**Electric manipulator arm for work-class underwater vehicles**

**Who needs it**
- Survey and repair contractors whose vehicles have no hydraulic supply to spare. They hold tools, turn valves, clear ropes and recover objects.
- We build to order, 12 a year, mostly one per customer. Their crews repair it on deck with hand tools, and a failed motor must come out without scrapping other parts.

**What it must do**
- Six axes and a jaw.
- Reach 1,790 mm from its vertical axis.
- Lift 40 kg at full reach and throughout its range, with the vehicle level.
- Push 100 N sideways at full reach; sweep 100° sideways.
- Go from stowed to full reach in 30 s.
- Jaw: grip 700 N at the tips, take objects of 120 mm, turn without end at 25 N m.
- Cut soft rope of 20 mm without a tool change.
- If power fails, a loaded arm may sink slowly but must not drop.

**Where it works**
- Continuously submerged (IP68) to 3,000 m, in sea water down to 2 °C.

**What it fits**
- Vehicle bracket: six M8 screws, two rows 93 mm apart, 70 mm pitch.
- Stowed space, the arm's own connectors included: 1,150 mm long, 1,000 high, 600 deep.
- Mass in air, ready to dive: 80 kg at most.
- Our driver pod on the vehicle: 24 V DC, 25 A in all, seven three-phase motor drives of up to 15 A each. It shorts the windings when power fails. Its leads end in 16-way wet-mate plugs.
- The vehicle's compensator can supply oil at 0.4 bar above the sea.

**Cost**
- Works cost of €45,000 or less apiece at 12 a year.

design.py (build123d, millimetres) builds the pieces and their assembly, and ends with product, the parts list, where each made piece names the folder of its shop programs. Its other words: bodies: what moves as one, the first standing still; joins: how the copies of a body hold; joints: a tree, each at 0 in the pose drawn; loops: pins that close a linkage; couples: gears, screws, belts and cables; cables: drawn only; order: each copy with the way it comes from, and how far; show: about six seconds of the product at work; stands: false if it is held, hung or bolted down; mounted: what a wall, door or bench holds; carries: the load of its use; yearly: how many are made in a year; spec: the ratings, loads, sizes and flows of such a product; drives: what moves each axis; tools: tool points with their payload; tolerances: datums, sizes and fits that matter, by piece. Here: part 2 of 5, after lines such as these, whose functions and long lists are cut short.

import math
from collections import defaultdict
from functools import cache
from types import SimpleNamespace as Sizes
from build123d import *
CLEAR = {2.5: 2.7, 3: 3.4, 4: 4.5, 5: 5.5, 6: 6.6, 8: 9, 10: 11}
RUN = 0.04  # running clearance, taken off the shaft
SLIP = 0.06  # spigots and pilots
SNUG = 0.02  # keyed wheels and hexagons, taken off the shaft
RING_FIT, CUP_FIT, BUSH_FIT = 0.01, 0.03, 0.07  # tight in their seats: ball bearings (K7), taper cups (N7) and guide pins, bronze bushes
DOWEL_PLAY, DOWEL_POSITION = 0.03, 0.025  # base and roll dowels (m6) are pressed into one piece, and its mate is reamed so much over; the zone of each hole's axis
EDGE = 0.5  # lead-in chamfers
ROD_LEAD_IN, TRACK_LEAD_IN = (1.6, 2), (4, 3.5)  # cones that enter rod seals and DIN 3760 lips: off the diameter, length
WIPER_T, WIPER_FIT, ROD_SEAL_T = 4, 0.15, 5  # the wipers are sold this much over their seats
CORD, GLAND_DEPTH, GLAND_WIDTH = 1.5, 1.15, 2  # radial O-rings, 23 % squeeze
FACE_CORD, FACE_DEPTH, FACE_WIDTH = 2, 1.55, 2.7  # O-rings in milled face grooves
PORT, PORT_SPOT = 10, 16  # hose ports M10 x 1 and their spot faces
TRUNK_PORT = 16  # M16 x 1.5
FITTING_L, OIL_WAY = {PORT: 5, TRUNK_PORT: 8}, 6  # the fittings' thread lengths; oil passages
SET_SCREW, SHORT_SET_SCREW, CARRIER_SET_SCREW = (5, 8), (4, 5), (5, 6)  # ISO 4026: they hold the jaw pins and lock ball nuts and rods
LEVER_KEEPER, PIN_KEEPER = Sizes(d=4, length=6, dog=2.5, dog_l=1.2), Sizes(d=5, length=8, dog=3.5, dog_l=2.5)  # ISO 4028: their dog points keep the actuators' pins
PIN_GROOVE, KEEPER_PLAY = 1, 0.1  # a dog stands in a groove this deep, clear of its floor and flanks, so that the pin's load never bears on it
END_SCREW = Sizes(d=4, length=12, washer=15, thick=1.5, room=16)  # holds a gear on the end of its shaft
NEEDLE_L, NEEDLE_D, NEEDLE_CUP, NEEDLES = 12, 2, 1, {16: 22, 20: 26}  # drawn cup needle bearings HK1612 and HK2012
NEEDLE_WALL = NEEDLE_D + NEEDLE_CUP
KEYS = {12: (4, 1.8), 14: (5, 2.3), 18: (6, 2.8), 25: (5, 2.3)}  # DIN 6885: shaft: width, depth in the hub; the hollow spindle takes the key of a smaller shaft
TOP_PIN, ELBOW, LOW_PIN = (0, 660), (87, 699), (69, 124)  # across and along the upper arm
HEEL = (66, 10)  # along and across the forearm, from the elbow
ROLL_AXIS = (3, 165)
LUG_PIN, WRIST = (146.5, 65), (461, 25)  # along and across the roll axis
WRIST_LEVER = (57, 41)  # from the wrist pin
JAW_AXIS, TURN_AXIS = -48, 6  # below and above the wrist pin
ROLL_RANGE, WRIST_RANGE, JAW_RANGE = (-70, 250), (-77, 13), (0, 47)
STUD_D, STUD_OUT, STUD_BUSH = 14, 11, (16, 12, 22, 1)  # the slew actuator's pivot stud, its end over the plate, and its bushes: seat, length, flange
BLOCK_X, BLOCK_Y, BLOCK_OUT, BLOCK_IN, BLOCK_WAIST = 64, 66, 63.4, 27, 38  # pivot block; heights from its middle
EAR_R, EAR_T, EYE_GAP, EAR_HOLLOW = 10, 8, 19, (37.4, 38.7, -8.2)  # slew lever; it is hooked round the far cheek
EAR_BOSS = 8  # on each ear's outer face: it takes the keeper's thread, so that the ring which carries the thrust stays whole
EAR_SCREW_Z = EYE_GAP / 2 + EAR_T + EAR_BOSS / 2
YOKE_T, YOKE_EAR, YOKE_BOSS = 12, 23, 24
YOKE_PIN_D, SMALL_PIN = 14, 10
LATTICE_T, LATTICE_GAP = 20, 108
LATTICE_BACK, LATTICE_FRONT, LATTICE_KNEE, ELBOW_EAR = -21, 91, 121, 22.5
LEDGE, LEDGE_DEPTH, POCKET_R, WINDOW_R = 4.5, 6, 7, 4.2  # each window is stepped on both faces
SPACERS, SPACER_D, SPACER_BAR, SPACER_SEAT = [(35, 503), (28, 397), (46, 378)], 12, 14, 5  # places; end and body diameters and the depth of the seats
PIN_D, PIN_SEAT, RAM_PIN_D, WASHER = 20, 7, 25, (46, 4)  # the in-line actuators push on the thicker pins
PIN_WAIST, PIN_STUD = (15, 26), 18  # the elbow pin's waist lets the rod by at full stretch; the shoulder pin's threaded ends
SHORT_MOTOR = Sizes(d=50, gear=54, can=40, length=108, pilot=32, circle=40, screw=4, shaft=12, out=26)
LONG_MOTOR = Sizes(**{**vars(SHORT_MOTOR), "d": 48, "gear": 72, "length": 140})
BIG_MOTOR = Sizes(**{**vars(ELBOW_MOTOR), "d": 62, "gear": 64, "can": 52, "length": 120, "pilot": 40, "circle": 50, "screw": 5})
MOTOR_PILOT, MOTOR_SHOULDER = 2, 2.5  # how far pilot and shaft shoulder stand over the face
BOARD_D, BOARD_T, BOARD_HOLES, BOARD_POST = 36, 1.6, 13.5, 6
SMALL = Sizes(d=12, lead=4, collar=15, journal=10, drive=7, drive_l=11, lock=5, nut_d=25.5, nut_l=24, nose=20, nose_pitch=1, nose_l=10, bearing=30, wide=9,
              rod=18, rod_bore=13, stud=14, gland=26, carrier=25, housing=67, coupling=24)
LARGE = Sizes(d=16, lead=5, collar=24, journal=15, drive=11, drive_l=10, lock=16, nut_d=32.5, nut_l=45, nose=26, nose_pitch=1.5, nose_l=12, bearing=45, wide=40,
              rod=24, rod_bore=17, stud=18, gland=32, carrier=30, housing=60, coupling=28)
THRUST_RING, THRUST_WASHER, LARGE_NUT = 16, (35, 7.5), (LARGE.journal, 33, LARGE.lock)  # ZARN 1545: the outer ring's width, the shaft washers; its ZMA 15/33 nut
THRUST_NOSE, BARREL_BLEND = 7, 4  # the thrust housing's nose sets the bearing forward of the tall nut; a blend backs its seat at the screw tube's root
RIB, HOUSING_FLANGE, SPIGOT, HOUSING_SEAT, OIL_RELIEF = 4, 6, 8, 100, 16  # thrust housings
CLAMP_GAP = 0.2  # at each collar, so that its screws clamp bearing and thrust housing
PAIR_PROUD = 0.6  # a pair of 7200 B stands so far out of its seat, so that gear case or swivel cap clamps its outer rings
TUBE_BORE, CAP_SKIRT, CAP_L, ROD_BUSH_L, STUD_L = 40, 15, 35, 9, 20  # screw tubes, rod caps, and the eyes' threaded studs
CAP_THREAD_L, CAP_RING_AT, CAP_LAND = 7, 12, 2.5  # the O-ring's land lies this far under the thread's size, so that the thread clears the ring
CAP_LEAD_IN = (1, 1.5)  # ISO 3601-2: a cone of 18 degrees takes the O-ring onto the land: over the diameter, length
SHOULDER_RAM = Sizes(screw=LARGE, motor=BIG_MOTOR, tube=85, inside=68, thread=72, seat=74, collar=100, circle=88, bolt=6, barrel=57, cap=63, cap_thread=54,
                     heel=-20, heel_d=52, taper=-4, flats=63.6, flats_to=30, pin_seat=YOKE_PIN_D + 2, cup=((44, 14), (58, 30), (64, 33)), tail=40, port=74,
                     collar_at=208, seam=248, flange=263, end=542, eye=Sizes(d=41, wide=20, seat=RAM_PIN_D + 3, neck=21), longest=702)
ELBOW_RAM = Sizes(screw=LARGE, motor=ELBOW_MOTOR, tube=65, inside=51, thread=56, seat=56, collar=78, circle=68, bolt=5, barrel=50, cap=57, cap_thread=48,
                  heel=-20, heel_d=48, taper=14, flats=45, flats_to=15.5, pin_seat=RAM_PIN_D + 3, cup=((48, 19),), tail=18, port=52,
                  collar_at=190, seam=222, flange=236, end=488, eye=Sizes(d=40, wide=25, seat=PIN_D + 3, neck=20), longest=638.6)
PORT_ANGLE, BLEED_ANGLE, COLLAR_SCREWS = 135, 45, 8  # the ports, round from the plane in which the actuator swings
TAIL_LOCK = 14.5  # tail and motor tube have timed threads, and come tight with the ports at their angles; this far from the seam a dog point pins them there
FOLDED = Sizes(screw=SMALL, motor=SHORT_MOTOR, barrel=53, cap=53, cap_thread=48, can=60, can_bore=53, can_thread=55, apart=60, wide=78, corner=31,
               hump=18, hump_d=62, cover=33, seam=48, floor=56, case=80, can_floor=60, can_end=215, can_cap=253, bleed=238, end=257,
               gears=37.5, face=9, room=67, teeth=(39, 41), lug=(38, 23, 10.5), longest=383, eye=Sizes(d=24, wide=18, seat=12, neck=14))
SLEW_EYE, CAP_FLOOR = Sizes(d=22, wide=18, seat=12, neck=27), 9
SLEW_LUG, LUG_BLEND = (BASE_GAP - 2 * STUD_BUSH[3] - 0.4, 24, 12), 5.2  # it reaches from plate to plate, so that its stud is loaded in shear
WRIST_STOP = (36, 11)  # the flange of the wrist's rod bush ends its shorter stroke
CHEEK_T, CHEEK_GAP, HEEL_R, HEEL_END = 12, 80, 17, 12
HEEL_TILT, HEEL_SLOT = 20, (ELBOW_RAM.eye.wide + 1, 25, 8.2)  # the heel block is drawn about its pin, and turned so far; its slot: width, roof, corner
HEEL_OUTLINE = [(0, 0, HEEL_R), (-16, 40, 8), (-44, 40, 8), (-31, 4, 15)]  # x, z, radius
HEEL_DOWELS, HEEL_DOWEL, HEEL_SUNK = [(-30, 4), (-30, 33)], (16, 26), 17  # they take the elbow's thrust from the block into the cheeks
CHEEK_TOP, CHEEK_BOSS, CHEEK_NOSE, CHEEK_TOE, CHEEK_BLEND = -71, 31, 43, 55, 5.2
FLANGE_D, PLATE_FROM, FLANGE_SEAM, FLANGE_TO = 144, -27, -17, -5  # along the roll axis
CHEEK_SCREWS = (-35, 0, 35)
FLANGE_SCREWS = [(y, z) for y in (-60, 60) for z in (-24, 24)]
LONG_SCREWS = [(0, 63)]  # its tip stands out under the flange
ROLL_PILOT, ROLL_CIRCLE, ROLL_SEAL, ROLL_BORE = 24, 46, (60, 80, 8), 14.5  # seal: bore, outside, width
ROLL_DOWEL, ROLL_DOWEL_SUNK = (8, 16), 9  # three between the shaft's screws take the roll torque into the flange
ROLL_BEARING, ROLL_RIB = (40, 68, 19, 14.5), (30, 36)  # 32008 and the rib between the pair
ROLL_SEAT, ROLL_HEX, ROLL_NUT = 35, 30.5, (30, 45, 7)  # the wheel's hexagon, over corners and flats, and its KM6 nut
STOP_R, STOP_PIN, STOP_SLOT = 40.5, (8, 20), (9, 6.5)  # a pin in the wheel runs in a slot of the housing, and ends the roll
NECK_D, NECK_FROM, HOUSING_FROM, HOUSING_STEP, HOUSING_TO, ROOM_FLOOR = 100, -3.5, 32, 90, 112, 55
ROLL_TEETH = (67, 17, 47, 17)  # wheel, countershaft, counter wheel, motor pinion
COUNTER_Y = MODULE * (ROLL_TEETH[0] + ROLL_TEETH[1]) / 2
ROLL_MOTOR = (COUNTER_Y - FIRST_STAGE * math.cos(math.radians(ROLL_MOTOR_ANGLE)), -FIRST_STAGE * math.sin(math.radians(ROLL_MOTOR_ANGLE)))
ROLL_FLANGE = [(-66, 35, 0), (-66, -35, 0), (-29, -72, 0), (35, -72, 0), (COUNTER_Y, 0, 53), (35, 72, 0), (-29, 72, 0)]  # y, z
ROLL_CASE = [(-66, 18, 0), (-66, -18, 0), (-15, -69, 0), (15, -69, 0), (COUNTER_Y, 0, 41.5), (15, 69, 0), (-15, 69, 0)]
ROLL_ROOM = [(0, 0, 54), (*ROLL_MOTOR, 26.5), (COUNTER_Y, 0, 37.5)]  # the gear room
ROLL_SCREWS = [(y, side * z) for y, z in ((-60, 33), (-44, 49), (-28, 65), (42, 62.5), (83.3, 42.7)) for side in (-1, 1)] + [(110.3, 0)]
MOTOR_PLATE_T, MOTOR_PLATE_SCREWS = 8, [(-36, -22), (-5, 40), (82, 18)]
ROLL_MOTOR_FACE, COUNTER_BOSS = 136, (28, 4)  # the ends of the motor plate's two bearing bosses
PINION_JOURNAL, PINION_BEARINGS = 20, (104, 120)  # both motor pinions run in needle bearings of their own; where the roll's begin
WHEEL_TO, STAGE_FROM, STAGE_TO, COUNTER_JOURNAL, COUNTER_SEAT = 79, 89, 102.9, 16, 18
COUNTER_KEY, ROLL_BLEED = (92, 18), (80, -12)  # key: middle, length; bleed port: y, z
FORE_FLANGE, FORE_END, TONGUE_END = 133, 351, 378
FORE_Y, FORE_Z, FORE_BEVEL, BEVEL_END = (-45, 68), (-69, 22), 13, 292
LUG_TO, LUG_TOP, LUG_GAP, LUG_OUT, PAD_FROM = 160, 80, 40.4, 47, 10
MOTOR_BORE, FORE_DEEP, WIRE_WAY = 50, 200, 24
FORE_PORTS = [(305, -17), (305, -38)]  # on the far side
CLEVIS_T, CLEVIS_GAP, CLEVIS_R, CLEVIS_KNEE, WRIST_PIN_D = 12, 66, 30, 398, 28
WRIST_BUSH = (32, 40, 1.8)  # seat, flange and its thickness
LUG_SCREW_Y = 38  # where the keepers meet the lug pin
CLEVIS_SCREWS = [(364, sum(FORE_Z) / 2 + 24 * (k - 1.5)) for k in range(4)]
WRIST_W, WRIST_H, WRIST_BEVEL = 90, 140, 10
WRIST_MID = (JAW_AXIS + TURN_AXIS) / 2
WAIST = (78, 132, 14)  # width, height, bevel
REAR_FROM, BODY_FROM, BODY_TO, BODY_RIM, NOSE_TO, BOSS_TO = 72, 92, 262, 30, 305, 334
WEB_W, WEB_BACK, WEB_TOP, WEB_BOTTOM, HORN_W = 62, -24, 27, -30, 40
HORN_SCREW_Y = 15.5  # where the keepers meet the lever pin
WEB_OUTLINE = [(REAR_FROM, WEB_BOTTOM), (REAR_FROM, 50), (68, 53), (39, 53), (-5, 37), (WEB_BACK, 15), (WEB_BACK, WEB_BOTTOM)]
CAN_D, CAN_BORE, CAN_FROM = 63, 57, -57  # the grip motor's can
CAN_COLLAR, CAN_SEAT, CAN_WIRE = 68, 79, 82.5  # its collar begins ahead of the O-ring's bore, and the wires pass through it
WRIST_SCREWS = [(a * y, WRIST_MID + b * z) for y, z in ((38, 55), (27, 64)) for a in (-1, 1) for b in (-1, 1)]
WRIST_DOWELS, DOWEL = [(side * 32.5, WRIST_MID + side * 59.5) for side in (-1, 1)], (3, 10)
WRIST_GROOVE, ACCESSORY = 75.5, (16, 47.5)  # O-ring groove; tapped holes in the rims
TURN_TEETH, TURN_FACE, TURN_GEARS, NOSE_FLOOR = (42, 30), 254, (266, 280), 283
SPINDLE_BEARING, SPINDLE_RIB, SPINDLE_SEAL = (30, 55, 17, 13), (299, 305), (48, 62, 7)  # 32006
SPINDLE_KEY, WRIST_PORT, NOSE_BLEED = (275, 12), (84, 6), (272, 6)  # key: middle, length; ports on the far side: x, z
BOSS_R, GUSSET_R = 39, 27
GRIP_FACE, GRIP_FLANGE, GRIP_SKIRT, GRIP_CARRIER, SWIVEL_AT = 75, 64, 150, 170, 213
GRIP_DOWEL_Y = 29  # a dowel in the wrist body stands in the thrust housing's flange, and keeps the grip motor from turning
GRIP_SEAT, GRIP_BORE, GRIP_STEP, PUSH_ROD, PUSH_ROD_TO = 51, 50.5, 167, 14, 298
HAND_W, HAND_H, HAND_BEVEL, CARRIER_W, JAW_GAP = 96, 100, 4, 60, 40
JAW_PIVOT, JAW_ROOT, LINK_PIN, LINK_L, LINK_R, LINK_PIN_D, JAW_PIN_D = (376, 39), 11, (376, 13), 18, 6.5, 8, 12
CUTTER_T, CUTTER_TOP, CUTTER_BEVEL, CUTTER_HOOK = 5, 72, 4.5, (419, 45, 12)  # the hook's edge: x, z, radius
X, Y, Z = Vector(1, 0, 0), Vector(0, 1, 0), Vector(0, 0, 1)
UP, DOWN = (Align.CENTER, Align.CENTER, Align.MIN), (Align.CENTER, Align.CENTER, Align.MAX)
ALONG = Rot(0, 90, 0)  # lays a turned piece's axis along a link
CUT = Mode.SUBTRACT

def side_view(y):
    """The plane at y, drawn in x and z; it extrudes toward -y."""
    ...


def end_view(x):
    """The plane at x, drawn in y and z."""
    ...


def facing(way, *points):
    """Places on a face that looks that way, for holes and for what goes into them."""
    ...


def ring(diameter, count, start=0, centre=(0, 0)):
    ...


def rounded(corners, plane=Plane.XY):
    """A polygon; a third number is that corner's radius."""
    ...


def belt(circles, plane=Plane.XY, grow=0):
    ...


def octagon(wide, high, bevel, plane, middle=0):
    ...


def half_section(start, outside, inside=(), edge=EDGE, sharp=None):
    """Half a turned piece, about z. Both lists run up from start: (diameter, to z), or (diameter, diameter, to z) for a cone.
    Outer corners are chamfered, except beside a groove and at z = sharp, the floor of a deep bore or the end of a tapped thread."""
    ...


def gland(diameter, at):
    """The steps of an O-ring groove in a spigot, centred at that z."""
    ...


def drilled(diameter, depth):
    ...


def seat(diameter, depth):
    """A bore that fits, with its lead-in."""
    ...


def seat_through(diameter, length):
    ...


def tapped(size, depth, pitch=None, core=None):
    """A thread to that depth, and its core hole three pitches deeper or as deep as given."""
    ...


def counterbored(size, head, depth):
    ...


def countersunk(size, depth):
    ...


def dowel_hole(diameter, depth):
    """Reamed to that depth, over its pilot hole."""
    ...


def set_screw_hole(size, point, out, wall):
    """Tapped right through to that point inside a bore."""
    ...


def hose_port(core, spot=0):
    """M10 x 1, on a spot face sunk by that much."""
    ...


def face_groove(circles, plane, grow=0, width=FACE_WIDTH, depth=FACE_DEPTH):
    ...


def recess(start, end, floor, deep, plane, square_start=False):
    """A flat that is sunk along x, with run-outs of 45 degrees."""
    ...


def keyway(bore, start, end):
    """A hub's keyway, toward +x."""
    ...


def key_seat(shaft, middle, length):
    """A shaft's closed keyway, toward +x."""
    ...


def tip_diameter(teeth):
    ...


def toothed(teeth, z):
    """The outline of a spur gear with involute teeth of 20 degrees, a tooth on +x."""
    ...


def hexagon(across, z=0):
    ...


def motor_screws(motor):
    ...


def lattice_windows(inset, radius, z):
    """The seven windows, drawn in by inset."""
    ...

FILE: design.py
def make_lattice_plate():
    """Alike on both faces, so that it serves either side. x is across the arm, y along it."""
    half, ear = LATTICE_T / 2, -LATTICE_BACK
    with BuildPart() as plate:
        extrude(belt([(0, 0, ear), (LATTICE_FRONT - 20, LATTICE_KNEE + 5, 20), (LATTICE_FRONT + 6, 671.5, -6), (*ELBOW, ELBOW_EAR),
                      (57.5, 716, -10), (*TOP_PIN, ear)]), amount=half, both=True)
        extrude(lattice_windows(LEDGE, WINDOW_R, 0), amount=half, both=True, mode=CUT)
        for side in (-1, 1):
            extrude(lattice_windows(0, POCKET_R, side * half), amount=LEDGE_DEPTH, dir=-Z * side, mode=CUT)
        for side in (-1, 1):
            with Locations(*facing(Z * side, *[(x, y, side * half) for x, y in ((0, 0), ELBOW, LOW_PIN)])):
                seat(PIN_D, PIN_SEAT)
                drilled(CLEAR[10], LATTICE_T)
            with Locations(*facing(Z * side, *[(x, y, side * half) for x, y in SPACERS])):
                seat(SPACER_D, SPACER_SEAT)
                drilled(CLEAR[6], LATTICE_T)
        with Locations((*TOP_PIN, half)):
            seat_through(RAM_PIN_D, LATTICE_T)
    return plate.part


PIN_END = LATTICE_GAP / 2 + PIN_SEAT


def make_tie(steps):
    """A pin that is tapped M10 at both ends; steps run from its one end to the other."""
    end = steps[-1][-1]
    with BuildPart() as tie:
        revolve(half_section(-end, steps), Axis.Z)
        with Locations(*facing(Z, (0, 0, end)), *facing(-Z, (0, 0, -end))):
            tapped(10, 23)
    return tie.part


def make_cross_pin():
    """The shoulder's pivot; a nut holds each end."""
    with BuildPart() as pin:
        revolve(half_section(-PIN_END - PIN_STUD, [(10, -PIN_END - 3), (7.8, -PIN_END), (PIN_D - RUN, PIN_END), (7.8, PIN_END + 3), (10, PIN_END + PIN_STUD)]), Axis.Z)
    return pin.part


def make_elbow_pin():
    d, (waist, long) = PIN_D - RUN, PIN_WAIST
    return make_tie([(d, -long / 2 - 5), (d, waist, -long / 2), (waist, long / 2), (waist, d, long / 2 + 5), (d, PIN_END)])


def make_low_pin():
    return make_tie([(PIN_D - RUN, -LATTICE_GAP / 2), (RAM_PIN_D - RUN, LATTICE_GAP / 2), (PIN_D - RUN, PIN_END)])


def make_top_pin():
    return make_tie([(RAM_PIN_D - RUN, LATTICE_GAP / 2 + LATTICE_T)])


def make_pin(diameter, length):
    with BuildPart() as pin:
        revolve(half_section(-length / 2, [(diameter - RUN, length / 2)]), Axis.Z)
    return pin.part


def make_kept_pin(diameter, length, at, keeper):
    """Grooved for a keeper's dog point that far to each side, near its ends, where it is hardly bent."""
    body, root, half = diameter - RUN, diameter - 2 * PIN_GROOVE, keeper.dog / 2 + KEEPER_PLAY
    with BuildPart() as pin:
        revolve(half_section(-length / 2, [(body, -at - half), (root, half - at), (body, at - half), (root, at + half), (body, length / 2)]), Axis.Z)
    return pin.part


def make_yoke_pin(): return make_kept_pin(YOKE_PIN_D, BLOCK_Y + 2 * YOKE_T, (BLOCK_Y + YOKE_T) / 2, PIN_KEEPER)
def make_slew_lever_pin(): return make_kept_pin(SMALL_PIN, EYE_GAP + 2 * (EAR_T + EAR_BOSS), EAR_SCREW_Z, LEVER_KEEPER)
def make_lug_pin(): return make_kept_pin(SMALL_PIN, 2 * LUG_OUT, LUG_SCREW_Y, PIN_KEEPER)
def make_wrist_lever_pin(): return make_kept_pin(SMALL_PIN, HORN_W, HORN_SCREW_Y, LEVER_KEEPER)
def make_wrist_pin(): return make_pin(WRIST_PIN_D, CLEVIS_GAP + 2 * CLEVIS_T)
def make_jaw_pin(): return make_pin(JAW_PIN_D, CARRIER_W + 2 * CUTTER_T)


def make_spacer():
    """Its end faces are clamped on the floors of their seats; the shoulders stand clear."""
    half, end = LATTICE_GAP / 2 - CLAMP_GAP, LATTICE_GAP / 2 + SPACER_SEAT
    with BuildPart() as spacer:
        revolve(half_section(-end, [(SPACER_D - RUN, -half), (SPACER_BAR, half), (SPACER_D - RUN, end)]), Axis.Z)
        with Locations(*facing(Z, (0, 0, end)), *facing(-Z, (0, 0, -end))):
            tapped(6, 13)
    return spacer.part


def make_ring(bore, outside, length):
    with BuildPart() as piece:
        revolve(half_section(0, [(outside, length)], [(bore, length)]), Axis.Z)
    return piece.part


def make_pin_washer():
    return make_ring(CLEAR[10], *WASHER)


def make_top_sleeve():
    return make_ring(RAM_PIN_D + 0.2, 31, (LATTICE_GAP - SHOULDER_RAM.eye.wide) / 2 - 0.5)


def make_long_sleeve():
    return make_ring(RAM_PIN_D + 0.2, 30, (LATTICE_GAP - ELBOW_RAM.flats) / 2 - 0.5)


def make_short_sleeve():
    return make_ring(PIN_D + 0.2, 30, (LATTICE_GAP - BLOCK_Y) / 2 - YOKE_T - 2)


# ================================================================ linear actuators: z runs along the rod from the tail pin
def plug_steps(thread, at, way):
    """A plug's land with its O-ring, relief and thread, from its shoulder at that z, going that way."""
    land = thread + 1
    steps = [(land - SLIP, 3), (land - 2 * GLAND_DEPTH, 3 + GLAND_WIDTH), (land - SLIP, 7.5), (thread - 2.2, 10.5), (thread, 19)]
    return placed_steps(steps, at, way)


def socket_steps(thread, at, way):
    return placed_steps([(thread + 1, 8), (thread, 20), (thread + 0.4, 23)], at, way)


def placed_steps(steps, at, way):
    if way > 0:
        return [(d, at + z) for d, z in steps]
    return [(d, at - z) for (d, _), z in zip(steps, [0] + [z for _, z in steps])][::-1]


def nose_steps(ram):
    """The end of a screw tube: relief, thread, and the nose with the cap's O-ring."""
    thread, start = ram.cap_thread, ram.end - CAP_L
    land = thread - CAP_LAND
    return [(ram.barrel, start - 0.5), (thread - 1.5, start + 1.5), (thread, start + CAP_THREAD_L + 1), *gland(land, start + CAP_RING_AT), (land - SLIP, start + CAP_SKIRT)]


def port_place(ram):
    return Pos(ram.tube / 2, 0, ram.port) * ALONG


def lock_place(ram, diameter):
    """Under the bleed port, in the tail's frame."""
    return Rot(0, 0, BLEED_ANGLE) * Pos(diameter / 2, 0, ram.tail + TAIL_LOCK) * ALONG


def make_tail(ram):
    """Pin bore and lock hole are set from the place where its thread comes tight."""
    floors = [(0, ram.cup[0][1])] + [(d, z) for (d, _), z in zip(ram.cup, [z for _, z in ram.cup[1:]] + [ram.tail + 19])]
    with BuildPart() as tail:
        revolve(half_section(ram.heel, [(ram.heel_d, ram.tube, ram.taper), (ram.tube, ram.tail), *plug_steps(ram.thread, ram.tail, 1)], floors), Axis.Z)
        with Locations(*[(0, side * (ram.flats / 2 + 20), ram.flats_to) for side in (-1, 1)]):
            Box(100, 40, 80, align=DOWN, mode=CUT)
        with Locations(*facing(Y, (0, ram.flats / 2, 0))):
            seat_through(ram.pin_seat, ram.flats)
        with Locations(lock_place(ram, ram.thread)):
            drilled(PIN_KEEPER.dog + 2 * KEEPER_PLAY, (ram.thread - ram.cup[-1][0]) / 2 + 1)
    return tail.part


def make_motor_tube(ram):
    """The hose port lies on +x. Ports and lock screw are set from the place where its thread comes tight."""
    step = (ram.collar - ram.tube) / 2
    with BuildPart() as tube:
        revolve(half_section(ram.tail, [(ram.tube, ram.collar_at - step), (ram.tube, ram.collar, ram.collar_at), (ram.collar, ram.seam)],
                             [*socket_steps(ram.thread, ram.tail, 1), (ram.inside + 0.5, ram.seam - HOUSING_SEAT), (ram.inside, ram.seam - SPIGOT - HOUSING_FLANGE),
                              (ram.seat, ram.seam)], sharp=ram.seam - HOUSING_SEAT), Axis.Z)
        with Locations(*[(x, y, ram.seam) for x, y in ring(ram.circle, COLLAR_SCREWS, 22.5)]):
            tapped(ram.bolt, 14)
        with Locations(port_place(ram), Rot(0, 0, BLEED_ANGLE - PORT_ANGLE) * port_place(ram)):
            drilled(PORT_SPOT, 1.2)
            drilled(PORT, (ram.tube - ram.inside) / 2 + 2)
        with Locations(Rot(0, 0, -PORT_ANGLE) * lock_place(ram, ram.tube)):
            drilled(PIN_KEEPER.d, (ram.tube - ram.thread) / 2 + 1)
    return tube.part


def make_screw_tube(ram):
    """Its collar holds the thrust bearing's outer ring, and clamps it on the thrust housing."""
    ring_from = ram.seam - SPIGOT
    with BuildPart() as tube:
        revolve(half_section(ring_from + CLAMP_GAP, [*gland(ram.seat, ram.seam - SPIGOT / 2), (ram.seat - SLIP, ram.seam + CLAMP_GAP), (ram.collar, ram.flange),
                                                     (ram.barrel + 2 * BARREL_BLEND, ram.barrel, ram.flange + BARREL_BLEND), *nose_steps(ram)],
                             [(ram.screw.bearing, ring_from + THRUST_NOSE + THRUST_RING), (TUBE_BORE, ram.end - CAP_L + CAP_SKIRT)]), Axis.Z)
        with Locations(*[(x, y, ram.flange) for x, y in ring(ram.circle, COLLAR_SCREWS, 22.5)]):
            drilled(CLEAR[ram.bolt], ram.flange - ram.seam)
    return tube.part


ROD_SEAL_AT = CAP_L - WIPER_T - 1.5


def make_cap(ram):
    """Bush and rod seal go in from inside, the wiper from outside."""
    screw, thread = ram.screw, ram.cap_thread
    land, mouth = thread - CAP_LAND, CAP_THREAD_L + 2
    with BuildPart() as cap:
        revolve(half_section(0, [(ram.cap, CAP_L)], [(thread, CAP_THREAD_L), (thread + 0.4, mouth), (land + CAP_LEAD_IN[0], land, mouth + CAP_LEAD_IN[1]), (land, CAP_SKIRT),
                                                     (screw.gland, ROD_SEAL_AT), (screw.rod + 0.4, CAP_L - WIPER_T), (screw.gland, CAP_L)]), Axis.Z)
        with Locations(*[(x, y, CAP_L) for x, y in ring(screw.gland + 14, 2, 90)]):  # for a pin spanner
            drilled(4.5, 4)
    return cap.part


def make_thrust_housing(screw, motor, outside, flange, flange_at, bores):
    """Carries the gear motor on z = 0, and takes the screw's thrust at its front. Oil passes through the open bearings and the side hole."""
    relief, front = min(OIL_RELIEF, flange_at), bores[-1][1]
    steps = [(outside - 2, relief), (outside - SLIP, flange_at), (flange - 0.2, flange_at + HOUSING_FLANGE), (outside - SLIP, screw.housing), (screw.bearing - SLIP, front)]
    with BuildPart() as housing:
        revolve(half_section(0, [step for step, before in zip(steps, [(0, 0), *steps]) if step[1] > before[1]], [(motor.pilot, MOTOR_PILOT + 1), *bores]), Axis.Z)
        with Locations(*[(x, y, front) for x, y in motor_screws(motor)]):
            counterbored(motor.screw, front - 31, front)
        with Locations(*facing(X, (outside / 2, 0, relief - OIL_WAY / 2 - 1))):
            drilled(OIL_WAY, outside / 2)
    return housing.part


def make_inline_housing(ram):
    front = LARGE.housing + THRUST_NOSE
    bores = [(LARGE.coupling + 2.4, front - (LARGE.wide - THRUST_RING) / 2 - LARGE.lock - 2), (THRUST_WASHER[0] + 2, front)]
    return make_thrust_housing(LARGE, ram.motor, ram.inside, ram.seat, LARGE.housing - HOUSING_FLANGE, bores)


def hex_pilot(across):
    """The bore from which a hexagon is broached."""
    return across + 0.2


def make_coupling(screw, motor):
    """Keyed to the motor, and on the screw's hexagon; z = 0 is the motor's face."""
    start, relief, end = MOTOR_SHOULDER + 0.2, motor.out + 1, motor.out + screw.drive_l + 0.8
    with BuildPart() as coupling:
        revolve(half_section(start, [(screw.coupling, end)], [(motor.shaft, motor.out - 2), (motor.shaft + 2 * KEYS[motor.shaft][1] + 1.4, relief), (hex_pilot(screw.drive), end)]), Axis.Z)
        keyway(motor.shaft, start, motor.out)
        extrude(hexagon(screw.drive, relief), amount=end - relief, dir=Z, mode=CUT)
    return coupling.part


def carrier_locks(screw):
    """Where set screws lock the nut's nose and the rod: z, diameter."""
    return [(screw.nose_l / 2, screw.nose), ((screw.nose_l + 3 + screw.carrier) / 2, screw.rod)]


def make_carrier(screw):
    """Joins ball nut and rod, and guides them in the tube; oil passes through its four holes."""
    with BuildPart() as carrier:
        revolve(half_section(0, [(TUBE_BORE - 0.15, screw.carrier)], [(screw.nose, screw.nose_l), (screw.nose + 0.4, screw.nose_l + 2.5), (screw.rod, screw.carrier)]), Axis.Z)
        with Locations(*[(x, y, screw.carrier) for x, y in ring((TUBE_BORE + screw.nose) / 2, 4, 45)]):
            drilled((TUBE_BORE - screw.nose) / 4, screw.carrier)
        for z, _ in carrier_locks(screw):
            set_screw_hole(CARRIER_SET_SCREW[0], (0, 0, z), X, TUBE_BORE / 2)
    return carrier.part


def rod_length(ram):
    screw = ram.screw
    return ram.longest - ram.eye.neck - (ram.end - CAP_L + CAP_SKIRT) + screw.carrier - screw.nose_l - 3


def lead_in(diameter, end, cone):
    """The last steps of a rod or seal track that ends at that z."""
    return [(diameter, end - cone[1]), (diameter, diameter - cone[0], end)]


def make_rod(ram):
    """Hollow for the screw; both ends are threaded, and sealed with thread sealant."""
    screw, length = ram.screw, rod_length(ram)
    with BuildPart() as rod:
        revolve(half_section(0, lead_in(screw.rod - RUN, length, ROD_LEAD_IN), [(screw.rod_bore, length - STUD_L - 2), (screw.stud, length)], sharp=length - STUD_L - 2), Axis.Z)
    return rod.part


def make_rod_bush(screw):
    """Its bore closes to the rod's size when it is pressed in."""
    return make_ring(screw.rod + SLIP, screw.gland + BUSH_FIT, ROD_BUSH_L)


def make_wrist_rod_bush():
    flange, thick = WRIST_STOP
    with BuildPart() as bush:
        revolve(half_section(-thick, [(flange, 0), (SMALL.gland + BUSH_FIT, ROD_BUSH_L)], [(SMALL.rod + SLIP, ROD_BUSH_L)]), Axis.Z)
    return bush.part


def make_eye(screw, eye):
    """Its pin lies on z = 0, along y."""
    r, bevel = eye.d / 2, round(0.26 * eye.d)
    neck = min(screw.stud + 6, eye.d - 2 * bevel + 8)
    with BuildPart() as piece:
        revolve(half_section(-eye.neck - STUD_L, [(screw.stud, -eye.neck - 2), (screw.stud - 1.5, -eye.neck), (neck, bevel - r - (eye.d - neck) / 2),
                                                  (neck, eye.d, bevel - r), (eye.d, r - bevel), (eye.d, eye.d - 2 * bevel, r)]), Axis.Z)
        with Locations(*[(0, side * (eye.wide / 2 + 10), r) for side in (-1, 1)]):
            Box(50, 20, r + eye.neck, align=DOWN, mode=CUT)
        with Locations(*facing(Y, (0, eye.wide / 2, 0))):
            seat_through(eye.seat, eye.wide)
    return piece.part


def make_spur_gear(teeth, start, end, hub, bores, keyed=None):
    """Teeth from start to end. hub: diameter and both ends; bores: its steps, from the low end; keyed: the shaft's size, if there is a keyway."""
    diameter, low, high = hub
    with BuildPart() as gear:
        revolve(half_section(low, [(diameter, high)]), Axis.Z)
        extrude(toothed(teeth, start), amount=end - start, dir=Z)
        first, last = bores[0][0], bores[-1][0]
        revolve(half_section(low, [(first + 1, first, low + EDGE), *bores[:-1], (last, high - EDGE), (last, last + 1, high)], edge=0), Axis.Z, mode=CUT)
        if keyed:
            keyway(keyed, low, high)
    return gear.part


def make_shoulder_tail(): return make_tail(SHOULDER_RAM)
def make_shoulder_motor_tube(): return make_motor_tube(SHOULDER_RAM)
def make_shoulder_screw_tube(): return make_screw_tube(SHOULDER_RAM)
def make_shoulder_cap(): return make_cap(SHOULDER_RAM)
def make_shoulder_housing(): return make_inline_housing(SHOULDER_RAM)
def make_shoulder_rod(): return make_rod(SHOULDER_RAM)
def make_shoulder_eye(): return make_eye(LARGE, SHOULDER_RAM.eye)
def make_large_coupling(): return make_coupling(LARGE, BIG_MOTOR)
def make_large_carrier(): return make_carrier(LARGE)
def make_large_rod_bush(): return make_rod_bush(LARGE)
def make_elbow_tail(): return make_tail(ELBOW_RAM)
def make_elbow_motor_tube(): return make_motor_tube(ELBOW_RAM)
def make_elbow_screw_tube(): return make_screw_tube(ELBOW_RAM)
def make_elbow_cap(): return make_cap(ELBOW_RAM)
def make_elbow_housing(): return make_inline_housing(ELBOW_RAM)
def make_elbow_rod(): return make_rod(ELBOW_RAM)
def make_elbow_eye(): return make_eye(LARGE, ELBOW_RAM.eye)
def make_small_coupling(): return make_coupling(SMALL, SHORT_MOTOR)
def make_small_carrier(): return make_carrier(SMALL)
def make_small_rod_bush(): return make_rod_bush(SMALL)


# The folded actuator of slew and wrist has its motor beside the screw, toward +y.
FOLDED_AXES = [(0, 0), (0, FOLDED.apart)]
FOLDED_SCREWS = [(a * FOLDED.corner, FOLDED.apart / 2 + b * (FOLDED.apart / 2 + FOLDED.corner)) for a in (-1, 1) for b in (-1, 1)]
FOLDED_GROOVE = [(x, y, FOLDED.room / 2 + 2.7) for x, y in FOLDED_AXES]
FOLDED_OIL = (0, FOLDED.apart + 24.5)


def case_outline(z):
    half = FOLDED.wide / 2
    return rounded([(-half, -half, 5), (half, -half, 5), (half, FOLDED.apart + half, 5), (-half, FOLDED.apart + half, 5)], Plane.XY.offset(z))

def make_gear_cover(pin, lug, bush):
    """The tail lug's pin lies along x for the slew and along y for the wrist."""
    f, (long, wide, end) = FOLDED, lug
    a, b = (long / 2, wide / 2) if pin == X else (wide / 2, long / 2)
    with BuildPart() as cover:
        extrude(case_outline(f.cover), amount=f.seam - f.cover)
        with BuildSketch(Plane.XY.offset(f.hump)) as hump:
            add(belt([(x, y, f.hump_d / 2) for x, y in FOLDED_AXES]))
            if long > f.hump_d:  # the lug stands out on both sides, and is blended in
                RectangleRounded(2 * a, 2 * b, 2)
                fillet([v for v in hump.vertices() if abs(v.X) < f.hump_d / 2 + 1 and abs(abs(v.Y) - b) < 0.01], LUG_BLEND)
        extrude(amount=f.cover - f.hump)
        extrude(rounded([(-a, -b, 2), (a, -b, 2), (a, b, 2), (-a, b, 2)], Plane.XY.offset(-end)), amount=f.hump + end)
        extrude(belt([(x, y, f.room / 2) for x, y in FOLDED_AXES], Plane.XY.offset(f.gears - 1)), amount=f.seam, mode=CUT)
        with Locations(*[(x, y, f.gears) for x, y in FOLDED_AXES]):
            drilled(24, 11)
        with Locations(*[(x, y, f.seam) for x, y in FOLDED_SCREWS]):
            drilled(CLEAR[6], f.seam - f.cover)
        with Locations(*facing(pin, pin * long / 2)):
            seat_through(bush, long)
    return cover.part


def make_slew_cover(): return make_gear_cover(X, SLEW_LUG, STUD_BUSH[0])
def make_wrist_cover(): return make_gear_cover(Y, FOLDED.lug, SMALL_PIN + 2)


def make_gear_case():
    f = FOLDED
    with BuildPart() as case:
        extrude(case_outline(f.seam), amount=f.case - f.seam)
        chamfer(case.faces().sort_by(Axis.Z)[-1].edges(), 2)
        for (x, y), diameter in zip(FOLDED_AXES, (f.barrel, f.can)):
            with Locations((x, y, f.case)):
                seat(diameter, f.case - f.floor)
                drilled(25, f.case - f.seam)
            with Locations(*facing(-Z, *[(x + a, y + b, f.seam) for a, b in motor_screws(f.motor)])):
                counterbored(4, 4.2, f.floor - f.seam)
        with Locations(*facing(-Z, *[(x, y, f.seam) for x, y in FOLDED_SCREWS])):
            tapped(6, 17)
        with Locations((*FOLDED_OIL, f.floor)):
            drilled(3.4, f.floor - f.seam)
        face_groove(FOLDED_GROOVE, Plane((0, 0, f.seam + GLAND_DEPTH)), width=GLAND_WIDTH + 0.1, depth=GLAND_DEPTH)
    return case.part


def make_screw_barrel():
    f, start, seat = FOLDED, FOLDED.floor + PAIR_PROUD, FOLDED.floor + 2 * SMALL.wide
    with BuildPart() as barrel:
        revolve(half_section(start, [*gland(f.barrel, f.case - 4), (f.barrel - SLIP, f.end - CAP_L - 0.5), *nose_steps(f)[1:]],
                             [(SMALL.bearing - RING_FIT, seat), (SMALL.nut_d + 0.5, f.case + 1), (TUBE_BORE, f.end - CAP_L + CAP_SKIRT)], sharp=f.case + 1), Axis.Z)
        with Locations(*facing(-Z, *[(x, y, start) for x, y in motor_screws(f.motor)])):
            tapped(4, 14)
    return barrel.part


def make_motor_barrel():
    f = FOLDED
    with BuildPart() as barrel:
        revolve(half_section(f.floor, [*gland(f.can, f.case - 4), (f.can - SLIP, f.can_end)],
                             [(f.motor.pilot, f.can_floor), (f.can_bore, f.can_end - 23), *socket_steps(f.can_thread, f.can_end, -1)], sharp=f.can_floor), Axis.Z)
        with Locations(*[(x, y, f.can_floor) for x, y in motor_screws(f.motor)]):
            drilled(CLEAR[4], f.can_floor - f.floor)
        with Locations((0, FOLDED_OIL[1] - f.apart, f.can_floor)):
            drilled(3.4, f.can_floor - f.floor)
    return barrel.part


def make_motor_cap():
    """The hose's port is on its axis, so that the cap turns round the loom; the bleed plug's is in its side."""
    f = FOLDED
    with BuildPart() as cap:
        revolve(half_section(f.can_end - 19, [*plug_steps(f.can_thread, f.can_end, -1), (f.can - SLIP, f.can_cap)], [(42, f.can_cap - CAP_FLOOR), (0, f.can_cap)]), Axis.Z)
        with Locations((0, 0, f.can_cap)):
            hose_port(CAP_FLOOR)
        with Locations(*facing(-X, (-f.can / 2, 0, f.bleed))):
            drilled(PORT_SPOT, 1.5)
            drilled(PORT, 11)
    return cap.part


def make_barrel_cap(): return make_cap(FOLDED)
def make_short_rod(): return make_rod(FOLDED)
def make_wrist_eye(): return make_eye(SMALL, FOLDED.eye)
def make_slew_eye(): return make_eye(SMALL, SLEW_EYE)
FOLDED_TEETH = (FOLDED.gears, FOLDED.gears + FOLDED.face)


def motor_hub(motor):
    """A gear lies on the shaft's shoulder, and stands over its end so that the end screw clamps it: both places, from the motor's face."""
    return MOTOR_SHOULDER, motor.out + 0.5


def make_motor_gear():
    back, front = (FOLDED.can_floor - z for z in motor_hub(SHORT_MOTOR))
    return make_spur_gear(FOLDED.teeth[0], *FOLDED_TEETH, (22, front, back), [(SHORT_MOTOR.shaft, back)], SHORT_MOTOR.shaft)


def make_screw_gear():
    back = FOLDED.floor - SMALL.lock - 2
    with BuildPart() as gear:
        add(make_spur_gear(FOLDED.teeth[1], *FOLDED_TEETH, (18, FOLDED.gears, back), [(hex_pilot(SMALL.drive), back)]))
        extrude(hexagon(SMALL.drive, FOLDED.gears), amount=back - FOLDED.gears, dir=Z, mode=CUT)
    return gear.part


def make_hall_board():
    """Pulls up, filters and buffers a motor's three Hall signals for the long line to the pod."""
    with BuildPart() as board:
        Cylinder(BOARD_D / 2, BOARD_T, align=UP)
        with Locations((-BOARD_HOLES, 0), (BOARD_HOLES, 0)):
            Hole(CLEAR[2.5] / 2)
    return board.part


# ================================================================ elbow bracket and roll drive
HEEL_PLACE = Pos(HEEL[0], 0, HEEL[1]) * Rot(0, -HEEL_TILT, 0)


def make_elbow_cheek():
    """The near one. x runs along the forearm from the elbow pin, z across it."""
    foot, axis, toe = ROLL_AXIS[0] + PLATE_FROM, ROLL_AXIS[1], ROLL_AXIS[1] + CHEEK_TOE
    with BuildPart() as cheek:
        extrude(belt([(0, 0, CHEEK_BOSS), (*HEEL, HEEL_R), (-11, 89, 0), (foot + 6, 98, -6), (foot, toe, 0), (foot - 0.9, toe, 0), (foot - 1 - CHEEK_BLEND, toe - 0.7, -CHEEK_BLEND),
                      (CHEEK_TOP + CHEEK_NOSE, toe - 6 - CHEEK_NOSE, CHEEK_NOSE), (CHEEK_TOP + 10, 90, 10)], side_view(0)), amount=CHEEK_T / 2, both=True)
        for (x, z), diameter in (((0, 0), PIN_D + 3), (HEEL, HEEL_END)):
            with Locations(*facing(Y, (x, CHEEK_T / 2, z))):
                seat_through(diameter, CHEEK_T)
        with Locations(*[HEEL_PLACE * place for place in facing(Y, *[(x, CHEEK_T / 2, z) for x, z in HEEL_DOWELS])]):
            seat(HEEL_DOWEL[0], HEEL_DOWEL[1] - HEEL_SUNK + 0.5)
        with Locations(*facing(X, *[(foot, 0, axis + z) for z in CHEEK_SCREWS])):
            tapped(8, 18)
    return cheek.part


def make_far_elbow_cheek():
    with BuildPart() as cheek:
        add(mirror(make_elbow_cheek(), Plane.XZ, mode=Mode.PRIVATE))
    return cheek.part


def make_heel_block():
    """Bridges the cheeks, and carries the heel pin close on both sides of the rod's eye."""
    half, (wide, roof, corner) = CHEEK_GAP / 2, HEEL_SLOT
    with BuildPart() as block:
        extrude(belt(HEEL_OUTLINE, side_view(0)), amount=half, both=True)
        extrude(rounded([(-wide / 2, -2 * HEEL_R), (wide / 2, -2 * HEEL_R), (wide / 2, roof, corner), (-wide / 2, roof, corner)], end_view(0)), amount=CHEEK_GAP, both=True, mode=CUT)
        with Locations(*facing(Y, (0, half, 0))):
            seat_through(PIN_D, CHEEK_GAP)
        for side in (-1, 1):
            with Locations(*facing(Y * side, *[(x, side * half, z) for x, z in HEEL_DOWELS])):
                seat(HEEL_DOWEL[0], HEEL_SUNK)
    return block.part


def make_heel_pin():
    """Its body bears in the heel block, and the cheeks keep it by its shoulders; the thin ends stand clear in them, and carry nothing."""
    half, end, out = CHEEK_GAP / 2 - 0.1, HEEL_END - 0.4, CHEEK_GAP / 2 + CHEEK_T
    with BuildPart() as pin:
        revolve(half_section(-out, [(end, -half), (PIN_D - RUN, half), (end, out)]), Axis.Z)
    return pin.part


def turned_places(points, z, way):
    """Places given as the forearm's y and z, on a turned piece that is laid along the link."""
    return facing(way, *[(-b, a, z) for a, b in points])


CHEEK_FEET = [(side * (CHEEK_GAP + CHEEK_T) / 2, z) for side in (-1, 1) for z in CHEEK_SCREWS]
ROLL_DOWELS = ring(ROLL_CIRCLE, 3, 30)


def make_bracket_plate():
    with BuildPart() as plate:
        revolve(half_section(PLATE_FROM, [(FLANGE_D, FLANGE_SEAM)], [(ROLL_PILOT, FLANGE_SEAM)], edge=0.3), Axis.Z)
        with Locations(*turned_places(CHEEK_FEET, FLANGE_SEAM, Z)):
            countersunk(8, FLANGE_SEAM - PLATE_FROM)
        with Locations(*turned_places(FLANGE_SCREWS + LONG_SCREWS, FLANGE_SEAM, Z)):
            drilled(CLEAR[8], FLANGE_SEAM - PLATE_FROM)
    return plate.part


def make_roll_flange():
    with BuildPart() as flange:
        revolve(half_section(FLANGE_SEAM, [(FLANGE_D, FLANGE_TO)], [(ROLL_PILOT, FLANGE_TO)], edge=0.3), Axis.Z)
        with Locations(*turned_places(ring(ROLL_CIRCLE, 6), FLANGE_SEAM, -Z)):
            countersunk(8, FLANGE_TO - FLANGE_SEAM)
        with Locations(*turned_places(FLANGE_SCREWS + LONG_SCREWS, FLANGE_SEAM, -Z)):
            drilled(8, FLANGE_TO - FLANGE_SEAM)
        with Locations(*turned_places(ROLL_DOWELS, FLANGE_TO, Z)):
            seat(ROLL_DOWEL[0] + DOWEL_PLAY, ROLL_DOWEL[1] - ROLL_DOWEL_SUNK + 0.5)
    return flange.part


ROLL_PORT = PLATE_FROM + FITTING_L[TRUNK_PORT] + 3


def make_roll_shaft():
    """Stands still with the bracket; the wires twist in its bore"""
    bore, _, wide, _ = ROLL_BEARING
    journal = ROLL_RIB[1] + wide - 0.5
    with BuildPart() as shaft:
        revolve(half_section(PLATE_FROM, [(ROLL_PILOT - RUN, FLANGE_TO), *lead_in(ROLL_SEAL[0], ROLL_RIB[0] - wide, TRACK_LEAD_IN), (bore, journal), (ROLL_SEAT - 0.2, WHEEL_TO - 2.5),
                                          (ROLL_NUT[0] - 2.2, WHEEL_TO + 0.5), (ROLL_NUT[0], WHEEL_TO + 8.5)],
                             [(TRUNK_PORT, ROLL_PORT), (ROLL_BORE, WHEEL_TO + 8.5)], sharp=ROLL_PORT), Axis.Z)
        with Locations(*turned_places(ring(ROLL_CIRCLE, 6), FLANGE_TO, -Z)):
            tapped(8, 10.5, core=12.5)
        with Locations(*turned_places(ROLL_DOWELS, FLANGE_TO, -Z)):
            seat(ROLL_DOWEL[0], ROLL_DOWEL_SUNK)
        extrude(hexagon(2 * ROLL_SEAT, journal).cut(hexagon(ROLL_HEX - 2 * RUN, journal)).face(), amount=WHEEL_TO - journal, dir=Z, mode=CUT)
    return shaft.part


def make_roll_wheel():
    """Broached from a pilot bore. The stop pin is set into its back with retaining compound, and the slot's floor keeps it there."""
    back = ROOM_FLOOR + 2
    with BuildPart() as wheel:
        revolve(half_section(ROOM_FLOOR, [(48, WHEEL_TO)]), Axis.Z)
        extrude(toothed(ROLL_TEETH[0], back), amount=WHEEL_TO - back, dir=Z)
        with Locations((0, 0, WHEEL_TO)):
            seat_through(ROLL_HEX + 0.5, WHEEL_TO - ROOM_FLOOR)
        extrude(hexagon(ROLL_HEX, ROOM_FLOOR), amount=WHEEL_TO - ROOM_FLOOR, dir=Z, mode=CUT)
        with Locations(*facing(-Z, (STOP_R, 0, back))):
            seat(STOP_PIN[0] + 0.1, STOP_PIN[1] - STOP_SLOT[1] - 1.5)
    return wheel.part


def make_counter_wheel():
    return make_spur_gear(ROLL_TEETH[2], STAGE_FROM, STAGE_TO, (34, WHEEL_TO + 1.5, STAGE_TO), [(COUNTER_SEAT, STAGE_TO)], COUNTER_SEAT)


ROLL_PINION_END = ROLL_MOTOR_FACE - motor_hub(LONG_MOTOR)[1]


def make_roll_pinion():
    """Its long hub runs in two needle bearings, so that the gearhead's shaft only turns it."""
    start, back = STAGE_FROM - 0.5, ROLL_MOTOR_FACE - MOTOR_SHOULDER
    return make_spur_gear(ROLL_TEETH[3], start, STAGE_TO, (PINION_JOURNAL, start, back), [(END_SCREW.room, ROLL_PINION_END), (LONG_MOTOR.shaft, back)], LONG_MOTOR.shaft)


def make_countershaft():
    start, end = ROOM_FLOOR + 1.1, WHEEL_TO + 1.5
    with BuildPart() as shaft:
        revolve(half_section(ROOM_FLOOR - NEEDLE_L, [(COUNTER_JOURNAL, start), (COUNTER_SEAT + 2, end), (COUNTER_SEAT - SNUG, STAGE_TO - 0.2),
                                                     (COUNTER_JOURNAL, HOUSING_TO + COUNTER_BOSS[1])]), Axis.Z)
        extrude(toothed(ROLL_TEETH[1], start), amount=end - start, dir=Z)
        key_seat(COUNTER_SEAT, *COUNTER_KEY)
    return shaft.part


def needle_seat(journal):
    return journal + 2 * NEEDLE_WALL - CUP_FIT


def make_roll_housing():
    """x is the roll axis."""
    with BuildPart() as housing:
        extrude(belt(ROLL_FLANGE, end_view(HOUSING_STEP)), amount=HOUSING_TO - HOUSING_STEP)
        extrude(belt(ROLL_CASE, end_view(HOUSING_FROM)), amount=HOUSING_STEP - HOUSING_FROM)
        with Locations(Pos(NECK_FROM, 0, 0) * ALONG):
            Cylinder(NECK_D / 2, HOUSING_FROM - NECK_FROM, align=UP)
        chamfer(housing.faces().sort_by(Axis.X)[0].edges(), 1)
        extrude(belt(ROLL_ROOM, end_view(ROOM_FLOOR)), amount=HOUSING_TO, mode=CUT)
        face_groove(ROLL_ROOM, end_view(HOUSING_TO), grow=3.4)
        with BuildSketch(end_view(ROOM_FLOOR)):
            SlotArc(Edge.make_circle(STOP_R, start_angle=270 - ROLL_RANGE[1], end_angle=270 - ROLL_RANGE[0]), STOP_SLOT[0])
        extrude(amount=STOP_SLOT[1], dir=-X, mode=CUT)
        with Locations(*facing(-X, (NECK_FROM, 0, 0))):
            seat(ROLL_SEAL[1], ROLL_SEAL[2] + 1)
            drilled(ROLL_BEARING[1] - 8, ROOM_FLOOR)
        with Locations(*facing(-X, (NECK_FROM + ROLL_SEAL[2] + 1, 0, 0))):
            seat(ROLL_BEARING[1] - CUP_FIT, ROLL_RIB[0] - NECK_FROM - ROLL_SEAL[2] - 1)
        with Locations(*facing(X, (ROOM_FLOOR, 0, 0))):
            seat(ROLL_BEARING[1] - CUP_FIT, ROOM_FLOOR - ROLL_RIB[1])
        with Locations(*facing(X, (ROOM_FLOOR, COUNTER_Y, 0))):
            seat(needle_seat(COUNTER_JOURNAL), NEEDLE_L + 1)
        with Locations(*facing(-X, *[(HOUSING_STEP, y, z) for y, z in ROLL_SCREWS])):
            drilled(CLEAR[6], HOUSING_TO - HOUSING_STEP)
        with Locations(*facing(-X, (HOUSING_FROM, *ROLL_BLEED))):
            hose_port(ROOM_FLOOR - HOUSING_FROM)
    return housing.part


def make_motor_plate():
    """Carries the roll motor and the needle bearings of pinion and countershaft, and centres the housing"""
    face = HOUSING_TO - MOTOR_PLATE_T
    on = lambda *points: facing(-X, *[(face, y, z) for y, z in points])
    bosses = ((ROLL_MOTOR, MOTOR_BORE - 0.2, ROLL_MOTOR_FACE, PINION_JOURNAL), ((COUNTER_Y, 0), COUNTER_BOSS[0], HOUSING_TO + COUNTER_BOSS[1], COUNTER_JOURNAL))
    with BuildPart() as plate:
        extrude(belt(ROLL_ROOM, end_view(face), grow=-0.1), amount=MOTOR_PLATE_T)
        for point, diameter, end, journal in bosses:
            with Locations(*on(point)):
                Cylinder(diameter / 2, end - face, align=DOWN)
                seat(needle_seat(journal), end - face)
        with Locations(*facing(X, (ROLL_MOTOR_FACE, *ROLL_MOTOR))):
            seat(LONG_MOTOR.pilot, MOTOR_PILOT + 1)
        with Locations(*on((0, 0))):
            seat_through(16, MOTOR_PLATE_T)
        with Locations(*on(*ring(LONG_MOTOR.circle, 4, 0, ROLL_MOTOR))):
            countersunk(4, ROLL_MOTOR_FACE - face)
        with Locations(*on(*MOTOR_PLATE_SCREWS)):
            countersunk(6, MOTOR_PLATE_T)
    return plate.part


# ================================================================ forearm
def make_forearm_body():
    (near, far), (back, front) = FORE_Y, FORE_Z
    deep = FORE_BEVEL / math.sqrt(2)
    with BuildPart() as body:
        extrude(rounded([(near, back), (far, back), (far, front), (near, front)], end_view(FORE_FLANGE)), amount=FORE_END - FORE_FLANGE)
        for y, angle in ((near, -135), (far, -45)):
            recess(FORE_FLANGE, BEVEL_END, -deep, deep, Plane(Pos(0, y, back) * Rot(angle, 0, 0)), square_start=True)
        extrude(belt(ROLL_FLANGE, end_view(HOUSING_TO)), amount=FORE_FLANGE - HOUSING_TO)
        with Locations((FORE_END, 0, (back + front) / 2)):
            Box(TONGUE_END - FORE_END, CLEVIS_GAP, front - back, align=(Align.MIN, Align.CENTER, Align.CENTER))
        lug = [(FORE_FLANGE - 1, PAD_FROM - 9), (FORE_FLANGE, PAD_FROM - 9), (FORE_FLANGE, PAD_FROM, 8.5), (LUG_TO, PAD_FROM, 3), (LUG_TO, LUG_TOP, 3), (FORE_FLANGE, LUG_TOP), (FORE_FLANGE, front), (FORE_FLANGE - 1, front)]
        extrude(rounded(lug, side_view(0)), amount=LUG_OUT, both=True)
        slot = [(FORE_FLANGE, -LUG_GAP / 2, 5.1), (LUG_TO + 1, -LUG_GAP / 2), (LUG_TO + 1, LUG_GAP / 2), (FORE_FLANGE, LUG_GAP / 2, 5.1)]
        extrude(rounded(slot, Plane.XY.offset(front)), amount=LUG_TOP, mode=CUT)
        with Locations((FORE_FLANGE, LUG_OUT + 5.5, LUG_TOP)):  # relief for the mill between lug and flange
            drilled(11, LUG_TOP - front)
        with Locations(*facing(-Y, (LUG_PIN[0], -LUG_OUT, LUG_PIN[1]))):
            seat_through(SMALL_PIN, 2 * LUG_OUT)
        for side in (-1, 1):
            set_screw_hole(PIN_KEEPER.d, (LUG_PIN[0], side * LUG_SCREW_Y, LUG_PIN[1]), Z, LUG_TOP - LUG_PIN[1])
        on_flange = lambda *points: facing(-X, *[(HOUSING_TO, y, z) for y, z in points])
        for point, diameter in ((ROLL_MOTOR, MOTOR_BORE), ((0, 0), WIRE_WAY)):
            with Locations(*on_flange(point)):
                drilled(diameter, FORE_DEEP)
        with Locations(*on_flange((COUNTER_Y, 0))):
            drilled(COUNTER_BOSS[0] + 2, COUNTER_BOSS[1] + 1)
        with Locations(*on_flange(*ROLL_SCREWS, *MOTOR_PLATE_SCREWS)):
            tapped(6, 15)
        for side in (-1, 1):
            with Locations(*facing(Y * side, *[(x, side * CLEVIS_GAP / 2, z) for x, z in CLEVIS_SCREWS])):
                tapped(8, 20)
        with Locations(*facing(Y, *[(x, far, z) for x, z in FORE_PORTS])):
            hose_port(30)
    return body.part


def make_clevis_cheek():
    back, front = FORE_Z
    with BuildPart() as cheek:
        extrude(belt([(FORE_END, back, 0), (CLEVIS_KNEE - 2, back + 5, 5), (*WRIST, CLEVIS_R), (CLEVIS_KNEE - 3, front + 10, -10), (FORE_END, front, 0)], side_view(0)),
                amount=CLEVIS_T / 2, both=True)
        with Locations(*facing(Y, *[(x, CLEVIS_T / 2, z) for x, z in CLEVIS_SCREWS])):
            drilled(CLEAR[8], CLEVIS_T)
        with Locations(*facing(Y, (WRIST[0], CLEVIS_T / 2, WRIST[1]))):
            seat_through(WRIST_BUSH[0], CLEVIS_T)
        with Locations(*facing(Y, *[(x, CLEVIS_T / 2, z) for x, z in ring(46, 4, 68, WRIST)])):
            drilled(3, CLEVIS_T)
    return cheek.part


def make_wrist_bush():
    """Its flange stands on z = 0; its bore closes to the pin's size when it is pressed in."""
    outside, flange, thick = WRIST_BUSH
    with BuildPart() as bush:
        revolve(half_section(-CLEVIS_T, [(outside + BUSH_FIT, 0), (flange, thick)], [(WRIST_PIN_D + SLIP, thick)]), Axis.Z)
    return bush.part


# ================================================================ wrist: x runs from its pin toward the jaw
WRIST_RING = [(0, JAW_AXIS, WRIST_GROOVE / 2), (0, TURN_AXIS, WRIST_GROOVE / 2)]


def wrist_outline(x):
    return octagon(WRIST_W, WRIST_H, WRIST_BEVEL, end_view(x), WRIST_MID)


def make_rear_block():
    with BuildPart() as block:
        extrude(rounded(WEB_OUTLINE, side_view(0)), amount=WEB_W / 2, both=True)
        for a, b in ((-WEB_W, -HORN_W / 2), (-EYE_GAP / 2, EYE_GAP / 2), (HORN_W / 2, WEB_W)):  # leaves two horns
            extrude(rounded([(-REAR_FROM, a), (REAR_FROM, a, 3.2), (REAR_FROM, b, 3.2), (-REAR_FROM, b)], Plane.XY.offset(WEB_TOP)), amount=40, mode=CUT)
        with Locations(*facing(X, (REAR_FROM, 0, JAW_AXIS))):
            drilled(CAN_D + 1, 100)
        extrude(wrist_outline(REAR_FROM), amount=BODY_FROM - REAR_FROM)
        with Locations(*facing(X, (BODY_FROM, 0, JAW_AXIS))):
            seat(CAN_COLLAR + 0.5, BODY_FROM - CAN_SEAT)
        with Locations(*facing(X, (CAN_SEAT, 0, JAW_AXIS))):
            seat(CAN_D, CAN_SEAT - REAR_FROM)
        extrude(belt([(0, JAW_AXIS + 20, 7), (0, TURN_AXIS, 22)], end_view(CAN_SEAT)), amount=20, mode=CUT)  # wire way
        with Locations(*facing(X, *[(BODY_FROM, y, z) for y, z in WRIST_SCREWS])):
            drilled(CLEAR[6], BODY_FROM - REAR_FROM)
        with Locations(*facing(X, *[(BODY_FROM, y, z) for y, z in WRIST_DOWELS])):
            seat(DOWEL[0] + 0.1, DOWEL[1] / 2)
        with Locations(*facing(Y, (0, WEB_W / 2, 0))):
            seat(WRIST_PIN_D, WEB_W)
        with Locations(*facing(Y, (WRIST_LEVER[0], HORN_W / 2, WRIST_LEVER[1]))):
            seat(SMALL_PIN, HORN_W)
        for side in (-1, 1):
            set_screw_hole(LEVER_KEEPER.d, (WRIST_LEVER[0], side * HORN_SCREW_Y, WRIST_LEVER[1]), Z, WEB_OUTLINE[2][1] - WRIST_LEVER[1])
        with Locations(*facing(-X, (WEB_BACK, 0, 0))):
            drilled(8, -WEB_BACK)
        with Locations(*facing(Y, (WRIST_PORT[0], WRIST_W / 2, WRIST_PORT[1]))):
            hose_port(28)
    return block.part


def make_can():
    seat = BODY_FROM - HOUSING_FLANGE
    with BuildPart() as can:
        revolve(half_section(CAN_FROM, [*gland(CAN_D, REAR_FROM + 3), (CAN_D - SLIP, CAN_SEAT), (CAN_COLLAR, BODY_FROM)],
                             [(0, CAN_FROM + 4), (CAN_BORE, seat), (GRIP_FLANGE, BODY_FROM)]), Axis.Z)
        with Locations(*facing(-X, (-CAN_COLLAR / 2, 0, CAN_WIRE))):
            drilled(5.5, (CAN_COLLAR - CAN_BORE) / 2 + 1)
    return can.part


def make_wrist_body():
    with BuildPart() as body:
        extrude(wrist_outline(BODY_FROM), amount=BODY_TO - BODY_FROM)
        corner, waist_corner = [((w + h) / 2 - c) / math.sqrt(2) for w, h, c in ((WRIST_W, WRIST_H, WRIST_BEVEL), WAIST)]
        for k, (floor, out) in enumerate([(WAIST[0] / 2, WRIST_W / 2), (waist_corner, corner), (WAIST[1] / 2, WRIST_H / 2), (waist_corner, corner)] * 2):
            recess(BODY_FROM + BODY_RIM, BODY_TO - BODY_RIM, floor, out - floor, Plane(Pos(0, 0, WRIST_MID) * Rot(45 * k, 0, 0)))
        with Locations(*facing(-X, (BODY_FROM, 0, JAW_AXIS))):  # bores
            seat(GRIP_SEAT, GRIP_STEP - BODY_FROM)
        with Locations(*facing(X, (BODY_TO, 0, JAW_AXIS))):
            seat(GRIP_BORE, BODY_TO - GRIP_STEP)
        with Locations(*facing(-X, (BODY_FROM, 0, TURN_AXIS))):
            seat(MOTOR_BORE, TURN_FACE - BODY_FROM)
            drilled(LONG_MOTOR.pilot, BODY_TO - BODY_FROM)
        with Locations(*facing(X, *[(BODY_TO, y, z) for y, z in ring(LONG_MOTOR.circle, 4, 45, (0, TURN_AXIS))])):
            countersunk(4, BODY_TO - TURN_FACE)
        for way, x in ((-X, BODY_FROM), (X, BODY_TO)):
            face_groove(WRIST_RING, end_view(x + FACE_DEPTH * (way == -X)))
            with Locations(*facing(way, *[(x, y, z) for y, z in WRIST_SCREWS])):
                tapped(6, 17)
            with Locations(*facing(way, *[(x, y, z) for y, z in WRIST_DOWELS])):
                dowel_hole(DOWEL[0], DOWEL[1] / 2 + 1)
        with Locations(*facing(-X, (BODY_FROM, GRIP_DOWEL_Y, JAW_AXIS))):
            dowel_hole(DOWEL[0], DOWEL[1] / 2 + 1)
        for side in (-1, 1):  # for a camera or an anode
            with Locations(*facing(Y * side, *[(x, side * WRIST_W / 2, WRIST_MID + z) for x in (BODY_FROM + ACCESSORY[0], BODY_TO - ACCESSORY[0]) for z in (-ACCESSORY[1], ACCESSORY[1])])):
                tapped(5, 8)
    return body.part

def make_nose():
    outside, floor = SPINDLE_BEARING[1], NOSE_FLOOR
    with BuildPart() as nose:
        extrude(belt([(0, JAW_AXIS, BOSS_R), (0, TURN_AXIS, GUSSET_R)], end_view(NOSE_TO)), amount=BOSS_TO - NOSE_TO)
        extrude(rounded([(BOSS_TO, -2), (BOSS_TO + 5, -2), (BOSS_TO + 5, 40), (BOSS_TO - 21, 40)], side_view(0)), amount=WRIST_W, both=True, mode=CUT)
        extrude(wrist_outline(BODY_TO), amount=NOSE_TO - BODY_TO)
        room = [(0, z, tip_diameter(teeth) / 2 + 1.5) for z, teeth in zip((JAW_AXIS, TURN_AXIS), TURN_TEETH)]
        extrude(belt(room, end_view(BODY_TO)), amount=floor - BODY_TO, mode=CUT)
        with Locations(*facing(-X, (floor, 0, JAW_AXIS))):
            seat(outside - CUP_FIT, SPINDLE_RIB[0] - floor)
        with Locations(*facing(-X, (floor, 0, TURN_AXIS))):
            seat(needle_seat(PINION_JOURNAL), NEEDLE_L + 1)
        with Locations(*facing(X, (BOSS_TO - SPINDLE_SEAL[2] - 1, 0, JAW_AXIS))):
            seat(outside - CUP_FIT, BOSS_TO - SPINDLE_SEAL[2] - 1 - SPINDLE_RIB[1])
        with Locations(*facing(X, (BOSS_TO, 0, JAW_AXIS))):
            seat(SPINDLE_SEAL[1], SPINDLE_SEAL[2] + 1)
            drilled(outside - 7, BOSS_TO - floor)
        with Locations(*facing(X, *[(NOSE_TO, y, z) for y, z in WRIST_SCREWS])):
            drilled(CLEAR[6], NOSE_TO - BODY_TO)
        with Locations(*facing(-X, *[(BODY_TO, y, z) for y, z in WRIST_DOWELS])):
            seat(DOWEL[0] + 0.1, DOWEL[1] / 2)
        with Locations(*facing(Y, (NOSE_BLEED[0], WRIST_W / 2, NOSE_BLEED[1]))):
            hose_port(24)
    return nose.part


SPINDLE_GLAND = WIPER_T + ROD_SEAL_T + 1
